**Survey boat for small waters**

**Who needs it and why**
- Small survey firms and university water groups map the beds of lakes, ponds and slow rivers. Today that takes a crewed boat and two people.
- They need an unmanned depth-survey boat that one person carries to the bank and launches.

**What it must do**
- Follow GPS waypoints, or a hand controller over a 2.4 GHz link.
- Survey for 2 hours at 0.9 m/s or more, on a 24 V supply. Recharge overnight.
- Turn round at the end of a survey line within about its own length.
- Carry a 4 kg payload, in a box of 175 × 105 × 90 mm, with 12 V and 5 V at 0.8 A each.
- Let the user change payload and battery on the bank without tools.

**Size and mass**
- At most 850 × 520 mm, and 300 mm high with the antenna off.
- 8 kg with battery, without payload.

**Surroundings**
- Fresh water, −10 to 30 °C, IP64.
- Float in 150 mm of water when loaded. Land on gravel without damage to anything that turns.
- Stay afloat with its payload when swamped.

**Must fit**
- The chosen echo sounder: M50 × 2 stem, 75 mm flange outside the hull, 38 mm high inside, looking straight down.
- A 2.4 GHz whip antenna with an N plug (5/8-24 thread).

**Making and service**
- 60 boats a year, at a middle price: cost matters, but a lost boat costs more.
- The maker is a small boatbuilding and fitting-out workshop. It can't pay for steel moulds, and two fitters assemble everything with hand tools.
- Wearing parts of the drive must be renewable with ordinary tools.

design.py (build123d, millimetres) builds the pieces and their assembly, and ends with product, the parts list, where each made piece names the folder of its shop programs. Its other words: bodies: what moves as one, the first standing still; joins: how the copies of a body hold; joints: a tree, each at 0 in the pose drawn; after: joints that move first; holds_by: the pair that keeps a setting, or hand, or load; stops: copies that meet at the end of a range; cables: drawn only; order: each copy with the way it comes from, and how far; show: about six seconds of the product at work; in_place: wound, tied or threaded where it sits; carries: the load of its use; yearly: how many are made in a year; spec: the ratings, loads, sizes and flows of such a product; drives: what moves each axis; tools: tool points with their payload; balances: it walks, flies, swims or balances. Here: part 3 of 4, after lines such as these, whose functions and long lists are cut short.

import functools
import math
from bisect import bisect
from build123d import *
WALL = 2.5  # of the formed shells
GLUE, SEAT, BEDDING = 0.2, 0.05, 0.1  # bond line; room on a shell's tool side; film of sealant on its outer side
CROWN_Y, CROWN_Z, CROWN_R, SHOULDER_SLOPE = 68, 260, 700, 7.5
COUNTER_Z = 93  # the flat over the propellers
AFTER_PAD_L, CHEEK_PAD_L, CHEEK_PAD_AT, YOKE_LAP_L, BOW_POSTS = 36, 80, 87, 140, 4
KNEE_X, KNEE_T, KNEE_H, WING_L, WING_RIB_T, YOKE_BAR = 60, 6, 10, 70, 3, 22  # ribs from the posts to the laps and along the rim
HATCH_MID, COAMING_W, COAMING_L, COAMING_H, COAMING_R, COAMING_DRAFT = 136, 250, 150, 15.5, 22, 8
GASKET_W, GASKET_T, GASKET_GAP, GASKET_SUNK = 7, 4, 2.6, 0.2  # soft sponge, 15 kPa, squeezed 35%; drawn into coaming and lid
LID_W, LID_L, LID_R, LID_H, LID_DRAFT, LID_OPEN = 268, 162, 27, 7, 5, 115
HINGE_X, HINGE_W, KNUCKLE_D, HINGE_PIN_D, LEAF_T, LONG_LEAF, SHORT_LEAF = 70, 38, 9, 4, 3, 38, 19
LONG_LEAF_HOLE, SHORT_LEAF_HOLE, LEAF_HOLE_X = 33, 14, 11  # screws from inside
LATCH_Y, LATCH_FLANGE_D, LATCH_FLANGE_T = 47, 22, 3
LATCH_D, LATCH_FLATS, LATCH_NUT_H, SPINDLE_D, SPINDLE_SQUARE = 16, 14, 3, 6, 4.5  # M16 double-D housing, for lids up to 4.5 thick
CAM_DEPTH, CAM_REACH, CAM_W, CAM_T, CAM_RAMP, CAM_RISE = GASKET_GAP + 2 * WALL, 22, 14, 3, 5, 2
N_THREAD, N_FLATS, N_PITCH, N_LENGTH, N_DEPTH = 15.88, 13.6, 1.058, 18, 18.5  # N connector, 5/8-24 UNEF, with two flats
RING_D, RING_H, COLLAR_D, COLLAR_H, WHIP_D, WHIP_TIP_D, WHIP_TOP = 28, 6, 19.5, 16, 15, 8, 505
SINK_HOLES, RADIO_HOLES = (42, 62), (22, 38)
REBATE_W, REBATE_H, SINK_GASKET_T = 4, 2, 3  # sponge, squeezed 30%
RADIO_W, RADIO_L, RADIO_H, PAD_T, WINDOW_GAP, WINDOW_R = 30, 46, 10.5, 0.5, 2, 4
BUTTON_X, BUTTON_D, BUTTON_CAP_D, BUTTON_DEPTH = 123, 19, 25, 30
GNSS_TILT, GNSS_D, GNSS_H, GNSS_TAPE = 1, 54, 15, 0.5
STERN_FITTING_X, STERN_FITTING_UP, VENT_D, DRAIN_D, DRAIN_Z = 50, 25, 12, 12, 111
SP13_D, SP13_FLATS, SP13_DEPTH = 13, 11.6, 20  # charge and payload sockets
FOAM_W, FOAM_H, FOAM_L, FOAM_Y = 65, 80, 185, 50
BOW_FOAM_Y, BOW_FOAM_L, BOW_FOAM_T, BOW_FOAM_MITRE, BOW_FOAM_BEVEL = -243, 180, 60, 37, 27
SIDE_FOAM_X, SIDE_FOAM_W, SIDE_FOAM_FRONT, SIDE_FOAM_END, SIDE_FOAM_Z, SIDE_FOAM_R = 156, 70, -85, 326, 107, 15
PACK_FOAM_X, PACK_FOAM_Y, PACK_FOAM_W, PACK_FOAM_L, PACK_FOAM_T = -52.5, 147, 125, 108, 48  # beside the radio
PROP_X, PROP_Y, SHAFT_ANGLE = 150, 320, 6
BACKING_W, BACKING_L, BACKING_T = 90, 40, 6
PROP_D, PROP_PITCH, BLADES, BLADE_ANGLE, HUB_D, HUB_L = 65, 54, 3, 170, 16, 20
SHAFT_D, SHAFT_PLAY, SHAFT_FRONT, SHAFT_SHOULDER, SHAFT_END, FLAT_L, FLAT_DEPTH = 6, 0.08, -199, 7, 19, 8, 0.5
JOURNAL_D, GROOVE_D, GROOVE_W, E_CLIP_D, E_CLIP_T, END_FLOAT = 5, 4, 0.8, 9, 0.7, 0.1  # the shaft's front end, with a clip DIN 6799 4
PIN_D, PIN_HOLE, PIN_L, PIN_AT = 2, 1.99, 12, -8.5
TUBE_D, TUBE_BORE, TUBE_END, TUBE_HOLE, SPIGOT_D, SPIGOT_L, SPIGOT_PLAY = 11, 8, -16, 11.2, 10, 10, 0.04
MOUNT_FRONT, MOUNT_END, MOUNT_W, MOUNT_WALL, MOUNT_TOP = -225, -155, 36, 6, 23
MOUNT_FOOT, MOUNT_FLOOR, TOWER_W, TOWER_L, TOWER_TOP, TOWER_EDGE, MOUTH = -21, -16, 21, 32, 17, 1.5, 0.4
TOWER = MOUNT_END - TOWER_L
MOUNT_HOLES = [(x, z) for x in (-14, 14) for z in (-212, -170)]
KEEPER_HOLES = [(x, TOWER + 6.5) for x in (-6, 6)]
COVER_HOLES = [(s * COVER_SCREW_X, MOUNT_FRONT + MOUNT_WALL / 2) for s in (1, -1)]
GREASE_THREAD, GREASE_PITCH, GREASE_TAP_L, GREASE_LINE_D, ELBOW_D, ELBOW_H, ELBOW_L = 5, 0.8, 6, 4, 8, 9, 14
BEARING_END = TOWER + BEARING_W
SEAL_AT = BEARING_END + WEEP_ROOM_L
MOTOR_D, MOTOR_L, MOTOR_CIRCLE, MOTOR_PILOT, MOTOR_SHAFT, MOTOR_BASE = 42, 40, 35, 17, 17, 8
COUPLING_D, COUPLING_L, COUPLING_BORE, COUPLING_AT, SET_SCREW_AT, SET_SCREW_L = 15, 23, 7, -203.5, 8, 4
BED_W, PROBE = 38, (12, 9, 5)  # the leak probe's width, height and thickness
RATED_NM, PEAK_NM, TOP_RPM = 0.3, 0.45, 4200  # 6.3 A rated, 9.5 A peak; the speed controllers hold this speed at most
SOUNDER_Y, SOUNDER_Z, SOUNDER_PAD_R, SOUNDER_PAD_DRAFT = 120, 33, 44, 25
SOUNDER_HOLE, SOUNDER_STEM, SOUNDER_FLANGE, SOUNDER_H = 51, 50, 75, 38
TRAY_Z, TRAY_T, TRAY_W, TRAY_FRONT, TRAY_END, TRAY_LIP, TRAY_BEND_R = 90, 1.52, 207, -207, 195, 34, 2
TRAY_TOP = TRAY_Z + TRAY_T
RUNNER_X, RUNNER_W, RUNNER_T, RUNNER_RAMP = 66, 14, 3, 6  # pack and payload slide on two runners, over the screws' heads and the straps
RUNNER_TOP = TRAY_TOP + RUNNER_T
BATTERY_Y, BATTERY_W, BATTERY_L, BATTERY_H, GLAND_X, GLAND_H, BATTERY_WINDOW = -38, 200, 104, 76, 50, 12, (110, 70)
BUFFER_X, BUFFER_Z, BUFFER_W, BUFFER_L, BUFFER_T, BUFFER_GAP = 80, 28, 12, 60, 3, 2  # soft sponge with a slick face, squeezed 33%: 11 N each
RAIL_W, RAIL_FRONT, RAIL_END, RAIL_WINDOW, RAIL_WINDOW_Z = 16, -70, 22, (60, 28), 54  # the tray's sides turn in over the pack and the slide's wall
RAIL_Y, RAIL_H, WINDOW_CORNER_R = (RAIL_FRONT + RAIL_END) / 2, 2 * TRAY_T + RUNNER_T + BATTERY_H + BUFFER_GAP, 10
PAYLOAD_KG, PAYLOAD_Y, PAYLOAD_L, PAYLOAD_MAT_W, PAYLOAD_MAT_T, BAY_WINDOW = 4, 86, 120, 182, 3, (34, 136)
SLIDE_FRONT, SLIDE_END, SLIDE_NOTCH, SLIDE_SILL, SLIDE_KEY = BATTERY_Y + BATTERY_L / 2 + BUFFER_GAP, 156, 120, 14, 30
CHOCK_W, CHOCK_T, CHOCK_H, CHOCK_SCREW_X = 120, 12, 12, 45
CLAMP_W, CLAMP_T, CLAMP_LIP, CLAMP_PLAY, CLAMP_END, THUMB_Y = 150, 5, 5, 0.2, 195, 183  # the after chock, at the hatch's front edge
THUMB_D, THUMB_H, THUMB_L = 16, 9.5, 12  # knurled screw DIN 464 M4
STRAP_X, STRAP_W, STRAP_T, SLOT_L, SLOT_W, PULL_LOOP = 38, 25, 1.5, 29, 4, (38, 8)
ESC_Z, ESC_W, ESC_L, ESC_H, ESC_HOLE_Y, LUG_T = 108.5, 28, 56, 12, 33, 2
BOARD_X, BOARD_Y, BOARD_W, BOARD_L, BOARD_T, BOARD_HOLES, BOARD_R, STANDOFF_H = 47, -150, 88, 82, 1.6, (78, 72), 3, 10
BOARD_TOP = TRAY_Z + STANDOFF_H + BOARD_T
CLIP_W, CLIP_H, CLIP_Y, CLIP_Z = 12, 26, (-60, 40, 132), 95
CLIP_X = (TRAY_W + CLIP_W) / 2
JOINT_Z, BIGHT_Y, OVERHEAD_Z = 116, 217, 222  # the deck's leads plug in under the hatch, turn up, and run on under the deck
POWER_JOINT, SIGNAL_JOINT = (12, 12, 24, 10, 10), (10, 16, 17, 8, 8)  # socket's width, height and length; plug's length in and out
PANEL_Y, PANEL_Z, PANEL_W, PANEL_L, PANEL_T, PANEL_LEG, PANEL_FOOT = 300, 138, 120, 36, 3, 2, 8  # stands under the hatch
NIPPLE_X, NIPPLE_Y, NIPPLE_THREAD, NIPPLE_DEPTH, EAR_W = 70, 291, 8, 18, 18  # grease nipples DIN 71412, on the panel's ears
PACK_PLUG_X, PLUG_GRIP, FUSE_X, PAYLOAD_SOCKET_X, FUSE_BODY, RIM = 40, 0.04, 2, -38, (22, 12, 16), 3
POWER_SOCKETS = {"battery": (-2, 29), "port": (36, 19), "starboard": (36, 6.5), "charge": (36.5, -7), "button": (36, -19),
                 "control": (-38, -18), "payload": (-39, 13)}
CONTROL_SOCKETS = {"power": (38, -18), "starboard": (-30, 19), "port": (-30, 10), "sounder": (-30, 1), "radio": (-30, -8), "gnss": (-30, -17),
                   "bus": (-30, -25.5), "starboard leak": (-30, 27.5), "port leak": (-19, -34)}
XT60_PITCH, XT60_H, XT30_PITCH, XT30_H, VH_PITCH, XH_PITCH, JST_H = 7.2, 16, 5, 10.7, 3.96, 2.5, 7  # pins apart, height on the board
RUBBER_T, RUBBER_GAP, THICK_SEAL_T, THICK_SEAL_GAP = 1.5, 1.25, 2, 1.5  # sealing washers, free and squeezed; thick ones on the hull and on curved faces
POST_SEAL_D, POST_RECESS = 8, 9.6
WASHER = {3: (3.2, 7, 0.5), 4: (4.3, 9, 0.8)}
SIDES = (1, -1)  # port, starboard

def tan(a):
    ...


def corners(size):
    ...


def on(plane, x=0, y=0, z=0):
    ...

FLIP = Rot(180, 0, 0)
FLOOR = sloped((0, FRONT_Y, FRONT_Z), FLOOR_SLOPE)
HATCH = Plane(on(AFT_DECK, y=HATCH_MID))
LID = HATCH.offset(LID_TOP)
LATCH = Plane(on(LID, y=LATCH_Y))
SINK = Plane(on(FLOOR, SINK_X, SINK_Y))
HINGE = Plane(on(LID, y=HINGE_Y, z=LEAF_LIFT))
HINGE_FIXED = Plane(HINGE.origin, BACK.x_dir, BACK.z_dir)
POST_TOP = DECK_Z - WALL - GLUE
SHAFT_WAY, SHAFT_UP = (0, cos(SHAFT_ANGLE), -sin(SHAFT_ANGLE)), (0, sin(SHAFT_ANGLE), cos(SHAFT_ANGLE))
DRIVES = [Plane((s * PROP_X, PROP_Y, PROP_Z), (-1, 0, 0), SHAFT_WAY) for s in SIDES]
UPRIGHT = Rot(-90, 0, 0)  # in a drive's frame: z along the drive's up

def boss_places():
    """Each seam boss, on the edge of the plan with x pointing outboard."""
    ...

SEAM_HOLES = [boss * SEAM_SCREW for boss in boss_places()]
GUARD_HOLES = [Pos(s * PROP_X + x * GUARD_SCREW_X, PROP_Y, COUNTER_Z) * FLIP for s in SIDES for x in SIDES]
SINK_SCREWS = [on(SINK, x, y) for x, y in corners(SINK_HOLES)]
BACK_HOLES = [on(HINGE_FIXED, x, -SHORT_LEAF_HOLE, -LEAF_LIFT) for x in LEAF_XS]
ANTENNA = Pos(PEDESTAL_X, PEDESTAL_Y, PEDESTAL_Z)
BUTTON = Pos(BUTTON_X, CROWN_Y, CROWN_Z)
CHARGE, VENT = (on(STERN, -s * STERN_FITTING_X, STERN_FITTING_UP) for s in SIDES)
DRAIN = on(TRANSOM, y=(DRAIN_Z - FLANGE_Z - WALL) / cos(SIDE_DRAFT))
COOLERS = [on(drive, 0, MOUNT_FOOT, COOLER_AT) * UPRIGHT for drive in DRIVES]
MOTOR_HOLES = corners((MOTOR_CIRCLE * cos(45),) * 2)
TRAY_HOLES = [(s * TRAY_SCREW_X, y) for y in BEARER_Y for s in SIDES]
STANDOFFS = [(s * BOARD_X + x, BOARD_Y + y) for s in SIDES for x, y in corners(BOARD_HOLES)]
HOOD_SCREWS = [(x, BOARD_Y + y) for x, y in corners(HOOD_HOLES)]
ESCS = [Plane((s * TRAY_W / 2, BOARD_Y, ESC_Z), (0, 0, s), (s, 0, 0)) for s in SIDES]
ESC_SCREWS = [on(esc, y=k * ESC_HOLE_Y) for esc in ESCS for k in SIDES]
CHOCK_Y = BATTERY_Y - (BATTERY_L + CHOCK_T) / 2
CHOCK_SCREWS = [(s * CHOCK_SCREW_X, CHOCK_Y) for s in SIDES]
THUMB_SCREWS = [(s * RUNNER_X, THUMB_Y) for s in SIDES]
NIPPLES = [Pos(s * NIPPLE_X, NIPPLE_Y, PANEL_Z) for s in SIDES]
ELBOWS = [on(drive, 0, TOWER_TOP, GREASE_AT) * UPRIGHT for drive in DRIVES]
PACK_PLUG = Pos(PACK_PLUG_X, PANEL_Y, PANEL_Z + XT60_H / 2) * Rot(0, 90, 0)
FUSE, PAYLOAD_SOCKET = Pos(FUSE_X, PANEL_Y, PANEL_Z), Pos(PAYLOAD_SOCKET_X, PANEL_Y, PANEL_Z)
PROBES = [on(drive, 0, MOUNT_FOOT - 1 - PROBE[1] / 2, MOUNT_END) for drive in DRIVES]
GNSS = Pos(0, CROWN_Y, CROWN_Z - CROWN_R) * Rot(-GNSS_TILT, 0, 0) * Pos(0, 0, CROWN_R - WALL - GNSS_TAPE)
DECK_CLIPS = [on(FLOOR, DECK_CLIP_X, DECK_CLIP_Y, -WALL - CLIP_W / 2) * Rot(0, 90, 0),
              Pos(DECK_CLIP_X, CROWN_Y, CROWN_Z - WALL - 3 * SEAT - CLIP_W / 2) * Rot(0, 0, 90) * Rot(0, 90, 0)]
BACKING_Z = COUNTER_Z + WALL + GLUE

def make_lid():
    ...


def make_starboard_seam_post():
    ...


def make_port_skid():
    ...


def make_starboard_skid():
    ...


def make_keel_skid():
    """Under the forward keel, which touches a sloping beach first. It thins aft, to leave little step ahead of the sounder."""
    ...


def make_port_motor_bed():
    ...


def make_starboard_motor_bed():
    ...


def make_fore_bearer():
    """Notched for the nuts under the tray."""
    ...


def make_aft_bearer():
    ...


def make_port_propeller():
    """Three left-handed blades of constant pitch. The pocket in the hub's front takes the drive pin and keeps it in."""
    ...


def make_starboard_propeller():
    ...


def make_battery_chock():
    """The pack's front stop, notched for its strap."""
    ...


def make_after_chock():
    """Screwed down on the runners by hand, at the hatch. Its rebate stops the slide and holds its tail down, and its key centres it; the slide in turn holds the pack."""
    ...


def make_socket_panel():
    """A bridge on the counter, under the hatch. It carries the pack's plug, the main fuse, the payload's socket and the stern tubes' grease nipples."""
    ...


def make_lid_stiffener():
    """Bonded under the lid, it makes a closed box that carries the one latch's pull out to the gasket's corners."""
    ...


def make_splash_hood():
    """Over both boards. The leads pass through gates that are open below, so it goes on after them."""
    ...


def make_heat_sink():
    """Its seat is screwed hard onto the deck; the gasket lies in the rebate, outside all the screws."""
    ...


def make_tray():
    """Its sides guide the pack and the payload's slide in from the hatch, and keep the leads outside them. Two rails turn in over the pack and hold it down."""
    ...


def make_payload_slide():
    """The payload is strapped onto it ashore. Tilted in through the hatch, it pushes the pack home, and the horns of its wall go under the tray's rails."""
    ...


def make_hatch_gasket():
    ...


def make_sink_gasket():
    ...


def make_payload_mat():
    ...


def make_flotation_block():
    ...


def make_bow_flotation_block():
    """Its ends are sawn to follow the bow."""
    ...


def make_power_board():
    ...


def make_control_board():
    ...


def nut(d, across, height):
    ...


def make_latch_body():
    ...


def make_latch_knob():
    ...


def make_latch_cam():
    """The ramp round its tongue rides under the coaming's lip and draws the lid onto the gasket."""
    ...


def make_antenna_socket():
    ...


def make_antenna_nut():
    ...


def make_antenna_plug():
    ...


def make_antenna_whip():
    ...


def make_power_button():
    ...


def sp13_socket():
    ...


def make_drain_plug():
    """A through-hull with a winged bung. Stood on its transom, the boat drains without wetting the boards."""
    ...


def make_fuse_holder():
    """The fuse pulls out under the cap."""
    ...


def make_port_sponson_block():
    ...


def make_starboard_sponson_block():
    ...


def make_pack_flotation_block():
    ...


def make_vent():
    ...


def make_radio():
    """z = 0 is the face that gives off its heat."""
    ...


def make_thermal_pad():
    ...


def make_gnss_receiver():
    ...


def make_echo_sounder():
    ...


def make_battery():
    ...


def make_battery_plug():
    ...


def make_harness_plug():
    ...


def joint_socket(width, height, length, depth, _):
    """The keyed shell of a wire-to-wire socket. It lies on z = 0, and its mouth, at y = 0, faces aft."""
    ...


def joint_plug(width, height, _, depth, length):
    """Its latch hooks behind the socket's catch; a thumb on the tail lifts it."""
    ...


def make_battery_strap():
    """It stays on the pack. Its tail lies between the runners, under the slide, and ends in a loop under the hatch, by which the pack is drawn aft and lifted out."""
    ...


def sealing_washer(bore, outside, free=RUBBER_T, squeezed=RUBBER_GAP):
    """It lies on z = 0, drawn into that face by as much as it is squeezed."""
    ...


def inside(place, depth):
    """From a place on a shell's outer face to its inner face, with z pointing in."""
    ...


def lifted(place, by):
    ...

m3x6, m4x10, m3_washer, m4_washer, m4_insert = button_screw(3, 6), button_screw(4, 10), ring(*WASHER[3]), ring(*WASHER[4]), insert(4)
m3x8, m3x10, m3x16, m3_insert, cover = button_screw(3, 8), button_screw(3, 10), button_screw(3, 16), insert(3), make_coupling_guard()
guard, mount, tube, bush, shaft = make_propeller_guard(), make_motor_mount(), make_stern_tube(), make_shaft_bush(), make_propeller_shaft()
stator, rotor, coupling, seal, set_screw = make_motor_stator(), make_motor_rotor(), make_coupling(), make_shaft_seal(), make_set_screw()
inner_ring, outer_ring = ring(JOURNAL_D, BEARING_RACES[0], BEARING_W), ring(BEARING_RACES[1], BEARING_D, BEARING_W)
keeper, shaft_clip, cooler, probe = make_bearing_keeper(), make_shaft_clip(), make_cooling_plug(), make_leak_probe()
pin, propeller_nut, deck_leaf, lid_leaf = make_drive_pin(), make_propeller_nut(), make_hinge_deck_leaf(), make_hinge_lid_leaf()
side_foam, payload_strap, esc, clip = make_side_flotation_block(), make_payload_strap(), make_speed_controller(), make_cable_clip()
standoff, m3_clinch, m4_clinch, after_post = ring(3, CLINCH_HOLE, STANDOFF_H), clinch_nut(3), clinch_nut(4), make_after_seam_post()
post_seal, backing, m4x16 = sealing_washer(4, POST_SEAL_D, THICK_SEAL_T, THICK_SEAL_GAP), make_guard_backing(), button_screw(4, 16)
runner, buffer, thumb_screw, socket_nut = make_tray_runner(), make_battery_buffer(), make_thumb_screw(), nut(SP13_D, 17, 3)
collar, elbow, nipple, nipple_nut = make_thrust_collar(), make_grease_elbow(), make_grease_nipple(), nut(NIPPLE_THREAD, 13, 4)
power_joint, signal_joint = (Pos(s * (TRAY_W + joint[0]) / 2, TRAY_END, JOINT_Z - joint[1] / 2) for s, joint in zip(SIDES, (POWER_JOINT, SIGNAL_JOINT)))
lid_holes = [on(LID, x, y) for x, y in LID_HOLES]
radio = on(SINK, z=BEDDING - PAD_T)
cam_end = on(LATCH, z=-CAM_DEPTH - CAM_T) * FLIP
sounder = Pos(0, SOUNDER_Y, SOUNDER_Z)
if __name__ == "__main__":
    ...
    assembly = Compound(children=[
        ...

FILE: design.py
        Location() * make_starboard_seam_post(),  # Starboard seam post-1
        *[boss * after_post for boss in boss_places()[BOW_POSTS:]],  # After seam post
        *[lifted(hole, -WALL - THICK_SEAL_GAP) * m4_insert for hole in SEAM_HOLES],  # Post insert
        *[inside(hole, WALL) * post_seal for hole in SEAM_HOLES],  # Post seal
        *[hole * m4_washer for hole in SEAM_HOLES],  # Seam washer
        *[lifted(hole, WASHER[4][2]) * m4x10 for hole in SEAM_HOLES],  # Seam screw
        Location() * make_port_skid(),  # Port skid-1
        Location() * make_starboard_skid(),  # Starboard skid-1
        Location() * make_keel_skid(),  # Keel skid-1
        Location() * make_port_motor_bed(),  # Port motor bed-1
        Location() * make_starboard_motor_bed(),  # Starboard motor bed-1
        *[on(d, x, MOUNT_FOOT, z) * UPRIGHT * m3_insert for d in DRIVES for x, z in MOUNT_HOLES],  # Bed insert
        *[on(d) * mount for d in DRIVES],  # Motor mount
        *[on(d, x, MOUNT_FLOOR, z) * UPRIGHT * m3x10 for d in DRIVES for x, z in MOUNT_HOLES],  # Mount screw, thread lock
        *[place * cooler for place in COOLERS],  # Cooling plug
        *[lifted(place, MOUNT_FLOOR - MOUNT_FOOT) * m4x16 for place in COOLERS],  # Plug screw, thread lock
        *[place * probe for place in PROBES],  # Leak probe
        *[on(d, z=MOUNT_FRONT) * stator for d in DRIVES],  # Motor stator
        *[on(d, z=MOUNT_FRONT) * rotor for d in DRIVES],  # Motor rotor
        *[on(d, x, y, MOUNT_FRONT + MOUNT_WALL) * m3x10 for d in DRIVES for x, y in MOTOR_HOLES],  # Motor screw, thread lock
        *[on(d, z=COUPLING_AT) * coupling for d in DRIVES],  # Coupling
        *[on(d, 0, JOURNAL_D / 2 - FLAT_DEPTH + SET_SCREW_L, COUPLING_AT - s * SET_SCREW_AT) * UPRIGHT * set_screw for d in DRIVES for s in SIDES],  # Set screw, thread lock
        *[on(d, y=MOUNT_TOP + TRAY_T) * Rot(90, 0, 0) * cover for d in DRIVES],  # Coupling guard
        *[on(d, x, MOUNT_TOP + TRAY_T, z) * UPRIGHT * m3x6 for d in DRIVES for x, z in COVER_HOLES],  # Cover screw, thread lock
        *[on(d, z=TOWER) * outer_ring for d in DRIVES],  # Thrust bearing outer ring
        *[on(d, z=TOWER) * inner_ring for d in DRIVES],  # Thrust bearing inner ring
        *[on(d, z=TOWER - END_FLOAT - E_CLIP_T) * Rot(0, 0, -90) * shaft_clip for d in DRIVES],  # Shaft clip
        *[on(d, y=TOWER_TOP + TRAY_T) * Rot(90, 0, 0) * keeper for d in DRIVES],  # Bearing keeper
        *[on(d, x, TOWER_TOP + TRAY_T, z) * UPRIGHT * m3x6 for d in DRIVES for x, z in KEEPER_HOLES],  # Keeper screw, thread lock
        *[on(d, z=BEARING_END) * collar for d in DRIVES],  # Thrust collar
        *[on(d, z=SEAL_AT) * seal for d in DRIVES],  # Shaft seal
        *[place * elbow for place in ELBOWS],  # Grease elbow
        *[on(d, z=MOUNT_END - SPIGOT_L) * tube for d in DRIVES],  # Stern tube
        *[on(d, z=TUBE_END) * bush for d in DRIVES],  # Shaft bush
        *[on(d) * shaft for d in DRIVES],  # Propeller shaft
        *[on(d, 0, -PIN_L / 2, PIN_AT) * UPRIGHT * pin for d in DRIVES],  # Drive pin
        on(DRIVES[0]) * make_port_propeller(),  # Port propeller-1
        on(DRIVES[1]) * make_starboard_propeller(),  # Starboard propeller-1
        *[on(d, z=HUB_L / 2) * m4_washer for d in DRIVES],  # Hub washer
        *[on(d, z=HUB_L / 2 + WASHER[4][2]) * propeller_nut for d in DRIVES],  # Hub nut
        *[Pos(d.origin) * guard for d in DRIVES],  # Propeller guard
        *[inside(hole, -BEDDING) * m4_insert for hole in GUARD_HOLES],  # Guard insert
        *[Pos(s * PROP_X, PROP_Y, BACKING_Z) * backing for s in SIDES],  # Guard backing
        *[inside(hole, WALL + GLUE + BACKING_T) * m4_washer for hole in GUARD_HOLES],  # Guard washer
        *[inside(hole, WALL + GLUE + BACKING_T + WASHER[4][2]) * m4x16 for hole in GUARD_HOLES],  # Guard screw
        sounder * make_echo_sounder(),  # Echo sounder-1
        lifted(sounder, WALL) * nut(SOUNDER_STEM, 60, 10),  # Sounder nut-1
        DRAIN * sealing_washer(DRAIN_D, 20, THICK_SEAL_T, THICK_SEAL_GAP),  # Drain seal-1
        lifted(DRAIN, THICK_SEAL_GAP) * make_drain_plug(),  # Drain plug-1
        inside(DRAIN, WALL) * nut(DRAIN_D, 17, 4),  # Drain nut-1
        Location() * make_socket_panel(),  # Socket panel-1
        PACK_PLUG * make_harness_plug(),  # Harness plug-1
        PACK_PLUG * make_battery_plug(),  # Battery plug-1
        FUSE * make_fuse_holder(),  # Main fuse-1
        PAYLOAD_SOCKET * sp13_socket(),  # Payload socket-1
        *[place * nipple for place in NIPPLES],  # Grease nipple
        *[inside(place, PANEL_T) * nipple_nut for place in NIPPLES],  # Nipple nut
        Location() * make_fore_bearer(),  # Fore bearer-1
        Location() * make_aft_bearer(),  # Aft bearer-1
        *[Pos(x, y, TRAY_Z) * m4_insert for x, y in TRAY_HOLES],  # Bearer insert
        Pos(0, 0, TRAY_Z) * make_tray(),  # Tray-1
        *[Pos(x, y, TRAY_TOP) * m4x10 for x, y in TRAY_HOLES],  # Tray screw
        *[Pos(x, y, TRAY_Z) * standoff for x, y in STANDOFFS],  # Standoff
        *[Pos(x, y, TRAY_Z) * FLIP * m3_clinch for x, y in HOOD_SCREWS + CHOCK_SCREWS],  # Clinch nut
        *[inside(hole, TRAY_T) * m3_clinch for hole in ESC_SCREWS],  # Clinch nut
        *[Pos(x, y, TRAY_Z) * FLIP * m4_clinch for x, y in THUMB_SCREWS],  # Chock nut
        Pos(BOARD_X, BOARD_Y, BOARD_TOP - BOARD_T) * make_power_board(),  # Power board-1
        Pos(-BOARD_X, BOARD_Y, BOARD_TOP - BOARD_T) * make_control_board(),  # Control board-1
        *[Pos(x, y, BOARD_TOP) * m3x6 for x, y in STANDOFFS],  # Board screw
        Pos(0, BOARD_Y, TRAY_TOP) * make_splash_hood(),  # Splash hood-1
        *[on(side) * esc for side in ESCS],  # Speed controller
        *[Pos(x, y, TRAY_TOP + LUG_T) * m3x6 for x, y in HOOD_SCREWS],  # Lug screw
        *[lifted(hole, LUG_T) * m3x6 for hole in ESC_SCREWS],  # Lug screw
        *[Pos(s * CLIP_X, y, CLIP_Z + CLIP_H / 2) * clip for s in SIDES for y in CLIP_Y],  # Cable clip
        *[place * clip for place in DECK_CLIPS],  # Deck clip
        power_joint * joint_socket(*POWER_JOINT),  # Deck power socket-1
        power_joint * joint_plug(*POWER_JOINT),  # Deck power plug-1
        signal_joint * joint_socket(*SIGNAL_JOINT),  # Deck signal socket-1
        signal_joint * joint_plug(*SIGNAL_JOINT),  # Deck signal plug-1
        Pos(0, CHOCK_Y, TRAY_TOP) * make_battery_chock(),  # Battery chock-1
        *[Pos(x, y, TRAY_TOP + CHOCK_H) * m3x16 for x, y in CHOCK_SCREWS],  # Chock screw
        *[Pos(s * RUNNER_X, 0, TRAY_TOP) * runner for s in SIDES],  # Tray runner
        *[Pos(s * (TRAY_W / 2 - TRAY_T), RAIL_Y, TRAY_Z + BUFFER_Z) * Rot(0, -90 * s, 0) * buffer for s in SIDES],  # Battery buffer
        *[Pos(s * (TRAY_W / 2 - RAIL_W + BUFFER_W / 2), RAIL_Y, TRAY_Z + RAIL_H - TRAY_T) * FLIP * buffer for s in SIDES],  # Battery buffer
        Pos(0, BATTERY_Y, RUNNER_TOP) * make_battery(),  # Battery-1
        Pos(0, BATTERY_Y, RUNNER_TOP) * make_battery_strap(),  # Battery strap-1
        Pos(0, 0, RUNNER_TOP) * make_payload_slide(),  # Payload slide-1
        *[Pos(s * BUFFER_X, SLIDE_FRONT, RUNNER_TOP + BATTERY_H / 2) * Rot(90, 0, 0) * buffer for s in SIDES],  # Battery buffer
        Pos(0, PAYLOAD_Y, RUNNER_TOP + TRAY_T) * make_payload_mat(),  # Payload mat-1
        *[Pos(s * STRAP_X, PAYLOAD_Y, RUNNER_TOP) * payload_strap for s in SIDES],  # Payload strap
        Pos(0, 0, RUNNER_TOP) * make_after_chock(),  # After chock-1
        *[Pos(x, y, RUNNER_TOP + CLAMP_T) * thumb_screw for x, y in THUMB_SCREWS],  # Thumb screw
        on(FLOOR, 0, FOAM_Y, -WALL - FOAM_W / 2) * Rot(90, 0, 90) * make_flotation_block(),  # Flotation block-1

        Pos(0, BOW_FOAM_Y, POST_TOP - KNEE_H - FOAM_W / 2) * Rot(-90, 0, 0) * Rot(0, 0, -90) * make_bow_flotation_block(),  # Bow flotation block-1
        *[Pos(s * SIDE_FOAM_X, 0, 0) * side_foam for s in SIDES],  # Side flotation block
        Location() * make_port_sponson_block(),  # Port sponson block-1
        Location() * make_starboard_sponson_block(),  # Starboard sponson block-1
        on(FLOOR, PACK_FOAM_X, PACK_FOAM_Y, -WALL - PACK_FOAM_T / 2) * make_pack_flotation_block(),  # Pack flotation block-1
        on(SINK, z=BEDDING + REBATE_H - SINK_GASKET_T) * make_sink_gasket(),  # Sink gasket-1
        on(SINK, z=BEDDING) * make_heat_sink(),  # Heat sink-1
        *[inside(hole, WALL) * m3_washer for hole in SINK_SCREWS],  # Sink washer
        *[inside(hole, WALL + WASHER[3][2]) * m3x8 for hole in SINK_SCREWS],  # Sink screw
        on(SINK, z=BEDDING) * make_thermal_pad(),  # Thermal pad-1
        radio * make_radio(),  # Radio-1
        *[radio * Pos(x, y, -RADIO_H) * FLIP * m3x16 for x, y in corners(RADIO_HOLES)],  # Radio screw
        GNSS * make_gnss_receiver(),  # GNSS receiver-1
        inside(ANTENNA, WALL) * sealing_washer(N_THREAD, 23),  # Antenna seal-1
        ANTENNA * make_antenna_socket(),  # Antenna socket-1
        ANTENNA * make_antenna_nut(),  # Antenna nut-1
        lifted(ANTENNA, RING_H + 0.5) * make_antenna_plug(),  # Antenna plug-1
        lifted(ANTENNA, RING_H + 0.5 + COLLAR_H) * make_antenna_whip(),  # Antenna whip-1
        BUTTON * sealing_washer(BUTTON_D, BUTTON_CAP_D + 1, THICK_SEAL_T, THICK_SEAL_GAP),  # Button seal-1
        lifted(BUTTON, THICK_SEAL_GAP) * make_power_button(),  # Power button-1
        inside(BUTTON, WALL + 2 * SEAT) * nut(BUTTON_D, 22, 3),  # Button nut-1
        CHARGE * sealing_washer(SP13_D, 20),  # Socket seal-1
        lifted(CHARGE, RUBBER_GAP) * sp13_socket(),  # Charge socket-1
        *[place * socket_nut for place in (inside(CHARGE, WALL), inside(PAYLOAD_SOCKET, PANEL_T))],  # Socket nut
        VENT * sealing_washer(VENT_D, 20),  # Vent seal-1
        lifted(VENT, RUBBER_GAP) * make_vent(),  # Breather vent-1
        inside(VENT, WALL) * nut(VENT_D, 17, 5),  # Vent nut-1
        on(HATCH, z=COAMING_H - GASKET_SUNK) * make_hatch_gasket(),  # Hatch gasket-1
        on(LID) * make_lid(),  # Lid-1
        on(LID, z=-WALL - 2 * SEAT) * make_lid_stiffener(),  # Lid stiffener-1
        *[on(HINGE_FIXED, -s * HINGE_X) * deck_leaf for s in SIDES],  # Hinge deck leaf
        *[on(HINGE, s * HINGE_X) * lid_leaf for s in SIDES],  # Hinge lid leaf
        *[inside(hole, WALL) * m3_washer for hole in BACK_HOLES + lid_holes],  # Hinge washer
        *[inside(hole, WALL + WASHER[3][2]) * m3x6 for hole in BACK_HOLES + lid_holes],  # Hinge screw
        on(LATCH) * sealing_washer(LATCH_D, LATCH_FLANGE_D + 1),  # Latch seal-1
        on(LATCH) * make_latch_body(),  # Latch body-1
        inside(on(LATCH), WALL) * nut(LATCH_D, 20, LATCH_NUT_H),  # Latch nut-1
        on(LATCH) * make_latch_knob(),  # Latch knob-1
        on(LATCH, z=-CAM_DEPTH) * make_latch_cam(),  # Latch cam-1
        cam_end * m3_washer,  # Cam washer-1
        lifted(cam_end, WASHER[3][2]) * m3x6,  # Cam screw, thread lock-1
    ])

# ---------------------------------------------------------------- the harness
def at(place):
    return tuple(round(v, 2) for v in place.position)


def way(place, sign=1):
    return [round(sign * v, 4) for v in Plane(place).z_dir]


def lead(d, finish, *path):
    """A cable along straight runs, bent at each corner on a radius of a little over three diameters."""
    points = [Vector(p) for p in path]
    runs = [(b - a).normalized() for a, b in zip(points, points[1:])]
    through = [(points[0], runs[0])]
    for corner, before, after in zip(points[1:], runs, runs[1:]):
        back = BEND * d * tan(before.get_angle(after) / 2)
        through += [(corner - before * back, before), (corner + after * back, after)]
    through.append((points[-1], runs[-1]))
    return {"d": d, "finish": finish, "through": [["hull", at(Location(p)), [round(v, 4) for v in u]] for p, u in through]}


def lane(side, column, row):
    """x and z of a place in the clips outside the tray: two columns (1 is the inner one) and six rows."""
    return side * (CLIP_X - 2 * column), CLIP_Z + 3 + 4 * row


def rise(level):
    """The heights at which leads cross under the hood and leave by its gates."""
    return BOARD_TOP + 31 + 4 * level


def socket_at(side, socket, height, offset=0):
    return side * BOARD_X + socket[0], BOARD_Y + socket[1] + offset, BOARD_TOP + height


def through_lane(start, level, side, column, row):
    """From a socket up, out through the hood's gate, over the speed controller and down into the clips."""
    (x, z), high = lane(side, column, row), rise(level)
    return [start, (*start[:2], high), (x, start[1], high), (x, CLIP_Y[0] - 48 + 2 * row, high), (x, CLIP_Y[0] - 22 + 2 * row, z)]


def to_controller(start, level, side, y):
    """From a socket up, out through the hood's gate, and down into a speed controller."""
    x, high = side * CLIP_X, rise(level)
    jog = [(start[0] + 24 * side, y, high)] if y != start[1] else []
    return [start, (*start[:2], high), *jog, (x, y, high), (x, y, ESC_Z + ESC_W / 2)]


def to_panel(x, z, low, end):
    """Down under the deck's plug, aft to the socket panel, and up into a terminal."""
    return [(x, CLIP_Y[-1] + 14, z), (x, CLIP_Y[-1] + 34, low), (x, end[1], low), (*end[:2], low), end]


def joint_ends(side, joint, x, z):
    """A lead's end in its socket, and its start from the plug."""
    x = side * (TRAY_W + joint[0]) / 2 + x
    return (x, TRAY_END - joint[2], z), (x, TRAY_END + joint[4], z)


def overhead(start):
    """From a deck plug up beside the hatch."""
    x, _, z = start
    return [start, (x, BIGHT_Y, z), (x, BIGHT_Y, OVERHEAD_Z)]


def harness():
    red, black, grey = "red rubber", "black rubber", "dark grey rubber"
    cables, pack_z, under_panel = [], RUNNER_TOP + BATTERY_H + GLAND_H - 3.5, PANEL_Z - 33
    fuse_in, fuse_out = ((FUSE_X + 7 * s, PANEL_Y - 3, PANEL_Z - FUSE_BODY[2]) for s in SIDES)
    for s, colour in zip(SIDES, (red, black)):
        x, y, pole = CLIP_X + 6.5 - 2 * s, BATTERY_Y + s * XT60_PITCH / 2, (PACK_PLUG_X, PANEL_Y - s * XT60_PITCH / 2)
        cables.append(lead(3.6, colour, (GLAND_X, y, pack_z), (x, y, pack_z), (x, pole[1], pack_z), (*pole, pack_z), (*pole, PANEL_Z + XT60_H)))
        terminal = (*pole, PANEL_Z - XT60_H / 2)
        if s > 0:
            cables.append(lead(3.6, colour, terminal, (*pole, under_panel + 4), (*fuse_in[:2], under_panel + 4), fuse_in))
        feed = socket_at(1, (POWER_SOCKETS["battery"][0] - s * XT60_PITCH / 2, POWER_SOCKETS["battery"][1]), XT60_H, 2 * s)
        cables.append(lead(3.6, colour, *through_lane(feed, 2, 1, s, 3), *to_panel(*lane(1, s, 3), under_panel - 2 * s, fuse_out if s > 0 else terminal)))
        for level, (side, name) in enumerate(zip(SIDES, ("port", "starboard"))):
            start = socket_at(1, POWER_SOCKETS[name], XT30_H, s * XT30_PITCH / 2)
            cables.append(lead(3, colour, *to_controller(start, level, side, start[1])))
        (charge_in, charge_out), (button_in, button_out) = (joint_ends(1, POWER_JOINT, -2 * s, lane(1, s, row)[1]) for row in (4, 5))
        cables.append(lead(2, colour, *through_lane(socket_at(1, POWER_SOCKETS["charge"], JST_H, s * VH_PITCH / 2), 3, 1, s, 4), charge_in))
        cables.append(lead(2, colour, *through_lane(socket_at(1, POWER_SOCKETS["button"], JST_H, s * XH_PITCH / 2), 4, 1, s, 5), button_in))
        (x, _, z), (inlet, behind) = charge_out, (at(on(Plane(CHARGE), 0, 2 * s, RUBBER_GAP - SP13_DEPTH - k)) for k in (0, 9))
        cables.append(lead(2, colour, charge_out, (x, BIGHT_Y + 20, z), (x, behind[1] - 20, behind[2]), (x, *behind[1:]), behind, inlet))
        switch = (BUTTON_X + 2, CROWN_Y - 2 * s, CROWN_Z + THICK_SEAL_GAP - BUTTON_DEPTH)
        cables.append(lead(2, colour, *overhead(button_out), (x, switch[1], OVERHEAD_Z), (*switch[:2], OVERHEAD_Z), switch))
    for side, hand, drive, probe in zip(SIDES, ("port", "starboard"), DRIVES, PROBES):
        for d, colour, column, row, low, station in ((2.4, red, -1, 0, -9, -6.5), (2.4, "yellow rubber", -1, 1, -9, -4), (2.4, black, 1, 1, -9, -1.5), (1.6, grey, 1, 0, -12.5, -7)):
            (x, z), end = lane(side, column, row), at(on(drive, side * math.sqrt((MOTOR_D / 2) ** 2 - low ** 2), low, MOUNT_FRONT + station))
            cables.append(lead(d, colour, (x, BOARD_Y + ESC_L / 2, z), (x, end[1], z), (x, *end[1:]), end))
        start = socket_at(-1, CONTROL_SOCKETS[hand], JST_H)
        cables.append(lead(3, grey, *to_controller(start, 0, side, BOARD_Y if side > 0 else start[1])))
        (x, z), y, end = lane(side, -side, 2), CLIP_Y[-1] + 12, at(lifted(probe, PROBE[2]))
        cables.append(lead(1.6, grey, *through_lane(socket_at(-1, CONTROL_SOCKETS[f"{hand} leak"], JST_H), 1.5 - side / 2, side, -side, 2), (x, y, z), (x, y, z - 36),
                           (end[0] - 24 * side, end[1] + 10, end[2] + 14), (end[0], end[1] + 10, end[2]), end))
    for side, name, sockets, level, row in ((1, "payload", POWER_SOCKETS, 1, 2), (-1, "bus", CONTROL_SOCKETS, 3, 3)):
        end = (PAYLOAD_SOCKET_X + 2 * side, PANEL_Y - 3, PANEL_Z - SP13_DEPTH)
        cables.append(lead(3.6 if side > 0 else 3, grey, *through_lane(socket_at(side, sockets[name], JST_H), level, side, side, row), *to_panel(*lane(side, side, row), under_panel - 6, end)))
    (x, z), under_tray = lane(-1, -1, 2), TRAY_Z - 7.5
    cables.append(lead(3, grey, *through_lane(socket_at(-1, CONTROL_SOCKETS["sounder"], JST_H), 2, -1, -1, 2), (x, SOUNDER_Y, z), (x, SOUNDER_Y, under_tray),
                       (0, SOUNDER_Y, under_tray), (0, SOUNDER_Y, SOUNDER_Z + SOUNDER_H)))
    (radio_in, radio_out), (gnss_in, gnss_out) = (joint_ends(-1, SIGNAL_JOINT, 2 * s, lane(-1, s, 4)[1]) for s in SIDES)
    for name, column, end in (("radio", 1, radio_in), ("gnss", -1, gnss_in)):
        cables.append(lead(3, grey, *through_lane(socket_at(-1, CONTROL_SOCKETS[name], JST_H), 4, -1, column, 4), (*lane(-1, column, 4)[:1], CLIP_Y[-1] + 14, end[2]), end))
    modem, (x, y, z) = at(on(SINK, 0, RADIO_L / 2 - 5, BEDDING - PAD_T - RADIO_H - 6)), at(DECK_CLIPS[0])
    cables.append(lead(3, grey, *overhead(radio_out), (radio_out[0], y + 60, OVERHEAD_Z), (x, y + 20, z), (x, modem[1], z), (modem[0] - 24, modem[1], modem[2] - 11),
                       (*modem[:2], modem[2] - 11), modem))
    x, y, z = at(DECK_CLIPS[1])
    cables.append(lead(3, grey, *overhead(gnss_out), (gnss_out[0], y, OVERHEAD_Z), (x - 20, y, z), (-math.sqrt((GNSS_D / 2) ** 2 - (at(GNSS)[1] - y) ** 2), y, z)))
    x, y, z = socket_at(1, POWER_SOCKETS["control"], JST_H)
    cables.append(lead(2.8, grey, (x, y, z), (x, y, z + 14), (-x, y, z + 14), (-x, y, z)))
    feed, socket = at(on(SINK, 0, -RADIO_L / 2 - 1, BEDDING - PAD_T - RADIO_H + 3.5)), at(lifted(ANTENNA, -N_DEPTH))
    cables.append(lead(2.8, "copper", feed, (feed[0], feed[1] - 10, feed[2]), (socket[0], socket[1] + 22, feed[2] - 6), (*socket[:2], feed[2] - 6), socket))
    for side, elbow, nipple in zip(SIDES, ELBOWS, NIPPLES):
        (x, y, z), low = at(lifted(nipple, -NIPPLE_DEPTH)), COUNTER_Z + 9
        inlet, behind = (at(elbow * Pos(0, -ELBOW_L - k, ELBOW_H)) for k in (0, 14))
        cables.append(lead(GREASE_LINE_D, "white plastic", (x, y, z), (x, y, low), (x, y - 28, low), (x + 26 * side, y - 56, low - 7), behind, inlet))
    return cables


# ---------------------------------------------------------------- the product
def copies(name, last=1, first=1):
    return [f"{name}-{k}" for k in range(first, last + 1)]


def made(name, material, finish):
    return {name: {"folder": name.lower().replace(" ", "_"), "material": material, "finish": finish}}


def stock(size, *names, finish="stainless steel"):
    return {name: {"bought": size, "finish": finish} for name in names}


def unit(name, bought, material, finish, grams, *threads):
    return {name: {"bought": bought, "material": material, "finish": finish, "grams": grams, **({"threads": list(threads)} if threads else {})}}


def rubber(size, *names, thick=RUBBER_T):
    return {name: {"bought": f"sealing washer {size} x {thick}, EPDM 70 Shore A", "material": "rubber EPDM", "finish": "black rubber"} for name in names}


def thread(male, d, pitch, start, end, x=0, y=0):
    return {"male": male, "d": d, "pitch": pitch, "from": [x, y, start], "to": [x, y, end]}


def put(names, towards, travel):
    return {"put": [names] if isinstance(names, str) else names, "from": list(towards), "travel": travel}


def group(name, first, *steps):
    return {"group": name, "steps": [{"put": [first] if isinstance(first, str) else first}, *steps]}


def joined(how, others, onto):
    return [[other, onto, how] for other in others]


def drive_line(k, hand):
    """Bed, guard, motor on its mount, stern tube, shaft and propeller of one side. The adhesive of bed and plug sets only once the tube has lined them up."""
    drive, four, two = DRIVES[k - 1], (4 * k, 4 * k - 3), (2 * k, 2 * k - 1)
    aft, fore, up, down = SHAFT_WAY, way(on(drive), -1), SHAFT_UP, [-v for v in SHAFT_UP]
    return [
        group(f"bed {k}", f"{hand} motor bed-1", put(copies("Bed insert", *four), up, 10), put(f"Leak probe-{k}", aft, 10)), put(f"@bed {k}", ABOVE, 150),
        put(f"Guard backing-{k}", ABOVE, 80),
        group(f"guard {k}", f"Propeller guard-{k}", put(copies("Guard insert", *two), ABOVE, 10)), put(f"@guard {k}", BELOW, 100),
        put(copies("Guard washer", *two), ABOVE, 80), put(copies("Guard screw", *two), ABOVE, 80),
        group(f"mount {k}", f"Motor mount-{k}", put(f"Cooling plug-{k}", down, 10), put(f"Plug screw, thread lock-{k}", up, 50), put(f"Shaft seal-{k}", fore, 60),
              put(f"Grease elbow-{k}", up, 10), put(f"Thrust collar-{k}", fore, 55), put([f"Thrust bearing outer ring-{k}", f"Thrust bearing inner ring-{k}"], fore, 50),
              group(f"motor {k}", [f"Motor stator-{k}", f"Motor rotor-{k}"], put(f"Coupling-{k}", aft, 10)), put(f"@motor {k}", fore, 40),
              put(copies("Motor screw, thread lock", *four), aft, 12)),
        put(f"@mount {k}", up, 170), put(copies("Mount screw, thread lock", *four), up, 120),
        group(f"tube {k}", f"Stern tube-{k}", put(f"Shaft bush-{k}", aft, 15)), put(f"@tube {k}", aft, 230),
        group(f"shaft {k}", f"Propeller shaft-{k}", put(f"Drive pin-{k}", up, 12)), put(f"@shaft {k}", aft, 250), put(f"Shaft clip-{k}", up, 100),
        put(f"Bearing keeper-{k}", up, 100), put(copies("Keeper screw, thread lock", *two), up, 100),
        put(copies("Set screw, thread lock", *two), up, 100), put(f"Coupling guard-{k}", up, 100), put(copies("Cover screw, thread lock", *two), up, 100),
        put(f"{hand} propeller-1", aft, 60), put(f"Hub washer-{k}", aft, 20), put(f"Hub nut-{k}", aft, 20)]


def post_fitted(post):
    """A post, or the yoke, with its inserts and seals, bonded into the upturned deck."""
    feet = [(k, way(hole)) for k, (name, hole) in enumerate(zip(POSTS, SEAM_HOLES), 1) if name == post]
    return [group(post.lower(), post, *(put(f"Post {part}-{k}", out, 10) for k, out in feet for part in ("insert", "seal"))), put(f"@{post.lower()}", BELOW, 60)]


def panel_part(part, name, place, length):
    return [put(f"{name} seal-1", way(place), 5), put(part, way(place), length + 5), put(f"{name} nut-1", way(place, -1), length)]


ABOVE, BELOW = (0, 0, 1), (0, 0, -1)
BEND = 3.2  # cable radius in diameters
YELLOW = "#e6e61a plastic"
MOTOR = "sensorless brushless outrunner motor 4240, 200 rpm/V, 24 V 230 W, on two ball bearings, with winding thermistor"
FRICTION_HINGE = "stainless friction (torque) hinge 38 wide, 0.4 N m, with a stop at 115 degrees"
QUARTER_TURN = "quarter-turn wing latch, double-D housing M16 x 14, with O-ring, friction spring and stops at 0 and 90 degrees"
CLIP = "adhesive cable clip 10 x 24"
FOAM = "closed-cell polyethylene foam 30 kg/m3, cut to drawing"
WHIP = "whip antenna 2.4 GHz 5 dBi with N plug"
SEAMS, LID_WAY, LID_IN, SINK_WAY, SINK_IN = len(SEAM_HOLES), way(on(LID)), way(on(LID), -1), way(on(SINK)), way(on(SINK), -1)
POSTS = ["Seam post yoke-1", "Seam post yoke-1", "Port seam post-1", "Starboard seam post-1", *copies("After seam post", SEAMS - BOW_POSTS)]  # boss by boss
CLIPS, CLINCH_NUTS = copies("Cable clip", 2 * len(CLIP_Y)), len(HOOD_SCREWS + CHOCK_SCREWS)

product = {
    "name": "Autonomous bathymetric survey boat",
    "yearly": 60,
    "pieces": {
        **made("Hull", "ASA", YELLOW), **made("Deck", "ASA", YELLOW), **made("Lid", "ASA", YELLOW),
        **made("Seam post yoke", "PA12", "white plastic"), **made("After seam post", "PA12", "white plastic"),
        **made("Port seam post", "PA12", "white plastic"), **made("Starboard seam post", "PA12", "white plastic"),
        **made("Splash hood", "PA12", "white plastic"), **made("Socket panel", "PA12", "white plastic"),
        **made("Port skid", "PA12", "#37373a paint"), **made("Starboard skid", "PA12", "#37373a paint"),
        **made("Keel skid", "PA12", "#37373a paint"),
        **made("Port motor bed", "PA12", "white plastic"), **made("Starboard motor bed", "PA12", "white plastic"),
        **made("Fore bearer", "PA12", "white plastic"), **made("Aft bearer", "PA12", "white plastic"),
        **made("Propeller guard", "PA12", "#e6e61a paint"),
        **made("Port propeller", "PA12", "white plastic"), **made("Starboard propeller", "PA12", "white plastic"),
        **made("Motor mount", "aluminium 6061-T6", "aluminium"), **made("Heat sink", "aluminium 6061-T6", "black anodised"),
        **made("Stern tube", "stainless steel 316", "stainless steel"), **made("Propeller shaft", "stainless steel 316", "stainless steel"),
        **made("Shaft bush", "acetal (POM)", "black plastic"), **made("Tray", "aluminium 5052-H32", "aluminium"),
        **made("Coupling guard", "aluminium 5052-H32", "aluminium"), **made("Bearing keeper", "aluminium 5052-H32", "aluminium"),
        **made("Cooling plug", "aluminium 6061-T6", "black anodised"), **made("Thrust collar", "stainless steel 316", "stainless steel"),
        **made("Guard backing", "PA12", "white plastic"), **made("Battery chock", "PA12", "white plastic"), **made("Lid stiffener", "PA12", "white plastic"),
        **made("Payload slide", "aluminium 5052-H32", "aluminium"), **made("Tray runner", "PA12", "white plastic"), **made("After chock", "PA12", "white plastic"),
        **made("Hatch gasket", "foam", "black rubber"), **made("Sink gasket", "foam", "black rubber"), **made("Payload mat", "foam", "black rubber"),
        **made("Battery buffer", "foam", "black rubber"), **made("Flotation block", "foam", "white plastic"), **made("Bow flotation block", "foam", "white plastic"),
        **made("Power board", "FR4", "green plastic"), **made("Control board", "FR4", "green plastic"),
        # Guard and hinge screws go in wet with sealant, which seals and locks their threads; the others without thread lock have a nylon patch
        **stock("ISO7380 M4x10", "Seam screw", "Tray screw"), **stock("ISO7380 M4x16", "Guard screw", "Plug screw, thread lock"),
        **stock("ISO7380 M3x6", "Board screw", "Lug screw", "Cover screw, thread lock", "Keeper screw, thread lock", "Hinge screw", "Cam screw, thread lock"),
        **stock("ISO7380 M3x8", "Sink screw"), **stock("ISO7380 M3x10", "Mount screw, thread lock", "Motor screw, thread lock"), **stock("ISO7380 M3x16", "Radio screw", "Chock screw"),
        **stock("ISO7089 M3", "Sink washer", "Hinge washer", "Cam washer"), **stock("ISO7089 M4", "Hub washer", "Guard washer"),
        **stock("NYLON M4", "Seam washer", finish="white plastic"), **rubber(f"M4, 4 x {POST_SEAL_D}", "Post seal", thick=THICK_SEAL_T),
        **rubber("16 x 23", "Antenna seal", "Latch seal"),
        **rubber("19 x 26", "Button seal", thick=THICK_SEAL_T), **rubber("13 x 20", "Socket seal"), **rubber("12 x 20", "Vent seal"),
        **rubber("12 x 20", "Drain seal", thick=THICK_SEAL_T),
        **stock("INSERT M4x8", "Post insert", "Guard insert", "Bearer insert", finish="brass"), **stock("INSERT M3x6", "Bed insert", finish="brass"),
        **stock("ISO4026 M3x4", "Set screw, thread lock"), **stock("ISO2338 2x12", "Drive pin"), **stock("ISO10511 M4", "Hub nut"),
        **stock("BEARING 625", "Thrust bearing outer ring", "Thrust bearing inner ring"), **stock("DIN6799 4", "Shaft clip"),
        **stock("STANDOFF M3x10", "Standoff"), **stock("CLINCH M3", "Clinch nut"), **stock("CLINCH M4", "Chock nut"), **stock("ISO4035 M8x1", "Nipple nut"),
        **unit("Thumb screw", "knurled thumb screw DIN 464 M4x12, with nylon patch", "stainless steel 316", "stainless steel", 8, thread(True, 4, 0.7, 0, -THUMB_L)),
        **unit("Grease elbow", "push-in swivel elbow M5 for 4 mm tube, with sealing ring", "brass", "nickel", 4, thread(True, GREASE_THREAD, GREASE_PITCH, 0, 2 - GREASE_TAP_L)),
        **unit("Grease nipple", "bulkhead grease nipple M8 x 1, head DIN 71412, with push-in tail for 4 mm tube", "stainless steel 316", "stainless steel", 8,
               thread(True, NIPPLE_THREAD, 1, 0, -10)),
        **unit("Seam seal cord", "hollow EPDM sponge cord 9 x 6 mm, joined into a ring", "foam", "black rubber", 31),
        **unit("Motor stator", MOTOR, "aluminium", "copper", 75, *(thread(False, 3, 0.5, 0, -6, x, y) for x, y in MOTOR_HOLES)),
        **unit("Motor rotor", MOTOR, "steel", "blackened steel", 65),
        **unit("Coupling", "Oldham coupling 15 x 23, bores 5 and 5, 1.6 N m", "aluminium", "aluminium", 9,
               *({"male": False, "d": 3, "pitch": 0.5, "from": [0, COUPLING_D / 2, s * SET_SCREW_AT], "to": [0, JOURNAL_D / 2, s * SET_SCREW_AT]} for s in SIDES)),
        **unit("Shaft seal", "radial shaft seal 6 x 12 x 4 NBR, stainless spring", "rubber NBR", "black rubber", 1),
        **unit("Leak probe", "two-pin water leak probe", "ABS", "black plastic", 1),
        **unit("Drain plug", "through-hull drain M12 x 1.5 with captive screw bung and O-ring", "PA6", "black plastic", 4, thread(True, DRAIN_D, 1.5, 0, -9)),
        **unit("Drain nut", "thin lock nut M12 x 1.5", "PA6", "black plastic", 1, thread(False, DRAIN_D, 1.5, 0, 4)),
        **unit("Side flotation block", f"side block 3 l, {FOAM}", "foam", "white plastic", 90),
        # The workshop saws the smaller blocks from the same foam
        **made("Port sponson block", "foam", "white plastic"), **made("Starboard sponson block", "foam", "white plastic"),
        **made("Pack flotation block", "foam", "white plastic"),
        **unit("Echo sounder", "through-hull echo sounder 200 kHz with water temperature sensor, NMEA 0183, 12 V 0.5 W", "ABS", "black plastic", 180,
               thread(True, SOUNDER_STEM, 2, 0, SOUNDER_H - 8)),
        **unit("Sounder nut", "hull nut M50 x 2", "PA6", "black plastic", 13, thread(False, SOUNDER_STEM, 2, 0, 10)),
        **unit("Speed controller", "potted reversing brushless speed controller 24 V 30 A with speed telemetry, derating at 80 C in the motor", "aluminium", "black paint", 45),
        **unit("Cable clip", CLIP, "PA6", "white plastic", 1), **unit("Deck clip", CLIP, "PA6", "white plastic", 1),
        **unit("Deck power socket", "latching wire-to-wire socket, 2 x 2 poles, 4.2 mm pitch, 9 A", "PA6", "white plastic", 3),
        **unit("Deck power plug", "latching wire-to-wire plug, 2 x 2 poles, 4.2 mm pitch, 9 A", "PA6", "white plastic", 2),
        **unit("Deck signal socket", "latching wire-to-wire socket, 2 x 5 poles, 3 mm pitch, 5 A", "PA6", "black plastic", 3),
        **unit("Deck signal plug", "latching wire-to-wire plug, 2 x 5 poles, 3 mm pitch, 5 A", "PA6", "black plastic", 2),
        **unit("Battery", "lithium-ion battery pack 24 V 24 Ah with protection board (BMS) and thermistor", "ABS", "#24489c plastic", 3000),
        **unit("Battery plug", "XT60 plug, female, 60 A", "PA6", "#e0b000 plastic", 4), **unit("Harness plug", "XT60 panel plug, male, 60 A", "PA6", "#e0b000 plastic", 5),
        **unit("Main fuse", "panel fuse holder with splash cap and blade fuse 30 A 32 V", "PA6", "black plastic", 11),
        **unit("Payload socket", "panel socket SP13, 7 poles 5 A, IP68, with cap", "PA6", "black plastic", 10, thread(True, SP13_D, 1, 0, -10)),
        **unit("Battery strap", "hook-and-loop carrying strap 25 x 450, with a sewn tail and pull loop", "fabric", "black fabric", 12),
        **unit("Payload strap", "hook-and-loop strap 25 x 600", "fabric", "black fabric", 10),
        **unit("Thermal pad", "thermal pad 0.5 mm 3 W/mK", "silicone", "grey rubber", 2),
        **unit("Radio", "radio modem 2.4 GHz 1 W, 5 V 4 W, with SMA socket", "aluminium", "aluminium", 25),
        **unit("GNSS receiver", "differential GNSS receiver with patch antenna and compass, 5 V 0.6 W", "ABS", "black plastic", 35),
        **unit("Antenna socket", "N bulkhead socket, sealed, 5/8-24 UNEF", "brass", "nickel", 30, thread(True, N_THREAD, N_PITCH, -WALL, N_LENGTH - WALL)),
        **unit("Antenna nut", "ring nut 5/8-24 UNEF", "aluminium", "black paint", 6, thread(False, N_THREAD, N_PITCH, 0, RING_H)),
        **unit("Antenna plug", WHIP, "brass", "#f0b98c paint", 22, thread(False, N_THREAD, N_PITCH, 0, N_LENGTH - WALL - RING_H - 0.5)),
        **unit("Antenna whip", WHIP, "ABS", "#4a4a4c plastic", 35),
        **unit("Power button", "latching push-button switch 19 mm IP67, 24 V 3 A (main switch and stop)", "aluminium", "black paint", 18, thread(True, BUTTON_D, 1, 0, -14)),
        **unit("Button nut", "panel nut M19 x 1", "brass", "nickel", 3, thread(False, BUTTON_D, 1, 0, 3)),
        **unit("Charge socket", "panel socket SP13, 2 poles 13 A, IP68, with cap", "PA6", "black plastic", 9, thread(True, SP13_D, 1, 0, -10)),
        **unit("Socket nut", "panel nut M13 x 1", "PA6", "black plastic", 1, thread(False, SP13_D, 1, 0, 3)),
        **unit("Breather vent", "membrane breather vent M12 x 1.5, IP68", "PA6", "black plastic", 3, thread(True, VENT_D, 1.5, 0, -10)),
        **unit("Vent nut", "lock nut M12 x 1.5", "PA6", "black plastic", 1, thread(False, VENT_D, 1.5, 0, 5)),
        **unit("Hinge deck leaf", FRICTION_HINGE, "stainless steel 316", "stainless steel", 26,
               *(thread(False, 3, 0.5, -LEAF_T / 2, LEAF_T / 2, s * LEAF_HOLE_X, -SHORT_LEAF_HOLE) for s in SIDES)),
        **unit("Hinge lid leaf", FRICTION_HINGE, "stainless steel 316", "stainless steel", 39,
               *(thread(False, 3, 0.5, -LEAF_T / 2, LEAF_T / 2, s * LEAF_HOLE_X, LONG_LEAF_HOLE) for s in SIDES)),
        **unit("Latch body", QUARTER_TURN, "stainless steel 316", "blackened steel", 14, thread(True, LATCH_D, 1, 0, 0.1 - CAM_DEPTH)),
        **unit("Latch knob", QUARTER_TURN, "stainless steel 316", "stainless steel", 26, thread(False, 3, 0.5, 0.2 - CAM_DEPTH - CAM_T, 8 - CAM_DEPTH - CAM_T)),
        **unit("Latch nut", "serrated panel nut M16 x 1", "stainless steel 316", "stainless steel", 4, thread(False, LATCH_D, 1, 0, LATCH_NUT_H)),
        **unit("Latch cam", "ramped latch cam 22 mm, 4.5 square", "stainless steel 316", "stainless steel", 5),
    },
    "bodies": {
        "hull": ["Hull-1", "Deck-1"],
        **{f"{hand.lower()} propeller": [f"{hand} propeller-1", *copies("Set screw, thread lock", 2 * k, 2 * k - 1),
                                         *(f"{name}-{k}" for name in ("Motor rotor", "Coupling", "Propeller shaft", "Thrust bearing inner ring", "Thrust collar", "Shaft clip", "Drive pin", "Hub washer", "Hub nut"))]
           for k, hand in ((1, "Port"), (2, "Starboard"))},
        "lid": ["Lid-1", *copies("Hinge lid leaf", 2), "Lid stiffener-1", *copies("Hinge washer", 8, 5), *copies("Hinge screw", 8, 5), "Latch seal-1", "Latch body-1", "Latch nut-1"],
        "latch": ["Latch knob-1", "Latch cam-1", "Cam washer-1", "Cam screw, thread lock-1"],
    },
    "joins": [
        # Rigid pieces are bonded with a toughened methacrylate, and tubes and plugs get a fillet of it at the hull.
        # Foam, rubber, runners, clips, probes, sockets and the receiver stick on by tape or contact adhesive
        *joined("glue", ["Port skid-1", "Starboard skid-1", "Keel skid-1", "Port motor bed-1", "Starboard motor bed-1", "Fore bearer-1", "Aft bearer-1", "Socket panel-1",
                         *copies("Stern tube", 2), *copies("Cooling plug", 2), *copies("Guard backing", 2)], "Hull-1"),
        *joined("glue", [*POSTS[1:], "Flotation block-1", "Pack flotation block-1", *copies("Side flotation block", 2), *copies("Deck clip", 2), "Seam seal cord-1",
                         "Hatch gasket-1", "GNSS receiver-1"], "Deck-1"),
        *joined("glue", [*CLIPS, *copies("Tray runner", 2), *copies("Battery buffer", 4), "Deck power socket-1", "Deck signal socket-1"], "Tray-1"),
        *joined("glue", ["Payload mat-1", *copies("Battery buffer", 6, 5)], "Payload slide-1"), ["Bow flotation block-1", "Seam post yoke-1", "glue"],
        *([f"{hand} sponson block-1", f"Side flotation block-{k}", "glue"] for k, hand in ((1, "Port"), (2, "Starboard"))),
        *joined("glue", ["Harness plug-1", "Main fuse-1"], "Socket panel-1"),
        ["Lid stiffener-1", "Lid-1", "glue"], ["Sink gasket-1", "Heat sink-1", "glue"], *([f"Post seal-{k}", post, "glue"] for k, post in enumerate(POSTS, 1)),
        *([f"Stern tube-{k}", f"Motor mount-{k}", "glue"] for k in (1, 2)),
        *([f"{name}-{k}", f"{hand} motor bed-1", "glue"] for k, hand in ((1, "Port"), (2, "Starboard")) for name in ("Cooling plug", "Leak probe")),
        # These are bedded in polyurethane sealant and held by their screws or nut; they can be cut free
        *joined("glue", ["Echo sounder-1", *copies("Propeller guard", 2)], "Hull-1"),
        *joined("glue", copies("Hinge deck leaf", 2), "Deck-1"), *joined("glue", copies("Hinge lid leaf", 2), "Lid-1"),
        # The pocket in the propeller's hub also keeps the pin in.
        *(join for k in (1, 2) for join in ([f"Shaft seal-{k}", f"Motor mount-{k}", "press"], [f"Shaft bush-{k}", f"Stern tube-{k}", "press"],
                                            [f"Drive pin-{k}", f"Propeller shaft-{k}", "press"], [f"Shaft clip-{k}", f"Propeller shaft-{k}", "snap"])),
        # Standoffs and nuts are clinched into the sheet; the inserts are knurled, and melted in
        *joined("press", [*copies("Standoff", 8), *copies("Clinch nut", CLINCH_NUTS + len(ESC_SCREWS)), *copies("Chock nut", 2)], "Tray-1"),
        *([f"Post insert-{k}", post, "press"] for k, post in enumerate(POSTS, 1)),
        *joined("press", copies("Bed insert", 4), "Port motor bed-1"), *joined("press", copies("Bed insert", 8, 5), "Starboard motor bed-1"),
        *joined("press", copies("Bearer insert", 2), "Fore bearer-1"), *joined("press", copies("Bearer insert", 4, 3), "Aft bearer-1"),
        *joined("press", copies("Guard insert", 2), "Propeller guard-1"), *joined("press", copies("Guard insert", 4, 3), "Propeller guard-2"),
        # The battery's plug holds by its spring contacts, and comes out by hand
        ["Battery plug-1", "Harness plug-1", "press"],
        *([f"Deck {name} plug-1", f"Deck {name} socket-1", "snap"] for name in ("power", "signal")),
        # The straps close by hook and loop; the payload's run through the slide's slots
        ["Battery strap-1", "Battery-1", "tie"], *joined("tie", copies("Payload strap", 2), "Payload slide-1"),
    ],
    "joints": [
        *({"name": f"{hand} propeller", "type": "hinge", "on": "hull", "moves": f"{hand} propeller", "at": at(on(drive)), "axis": SHAFT_WAY}
          for hand, drive in zip(("port", "starboard"), DRIVES)),
        {"name": "hatch", "type": "hinge", "on": "hull", "moves": "lid", "at": at(on(HINGE)), "axis": [1, 0, 0], "range": [0, LID_OPEN],
         "after": {"latch": 90}, "holds_by": ["Hinge deck leaf-1", "Hinge lid leaf-1"]},
        {"name": "latch", "type": "hinge", "on": "lid", "moves": "latch", "at": at(on(LATCH)), "axis": LID_WAY, "range": [0, 90],
         "holds_by": ["Latch body-1", "Latch knob-1"]},
    ],
    "stops": [{"joint": "hatch", "at": LID_OPEN, "between": ["Hinge lid leaf-1", "Hinge deck leaf-1"]}],
    "drives": [{"joint": f"{hand} propeller", "by": [f"Motor stator-{k}", f"Motor rotor-{k}"], "rated": RATED_NM, "peak": PEAK_NM, "speed": 6 * TOP_RPM}
               for k, hand in ((1, "port"), (2, "starboard"))],
    # The payload, up to 198 x 120 x 100, is strapped onto its slide ashore, and goes in with it by the hatch
    "tools": [{"on": "Payload mat-1", "at": [0, PAYLOAD_Y, RUNNER_TOP + TRAY_T + PAYLOAD_MAT_T], "payload_kg": PAYLOAD_KG}],
    "carries": [{"on": ["Payload slide-1"], "newtons": 10 * PAYLOAD_KG}],
    "balances": True,
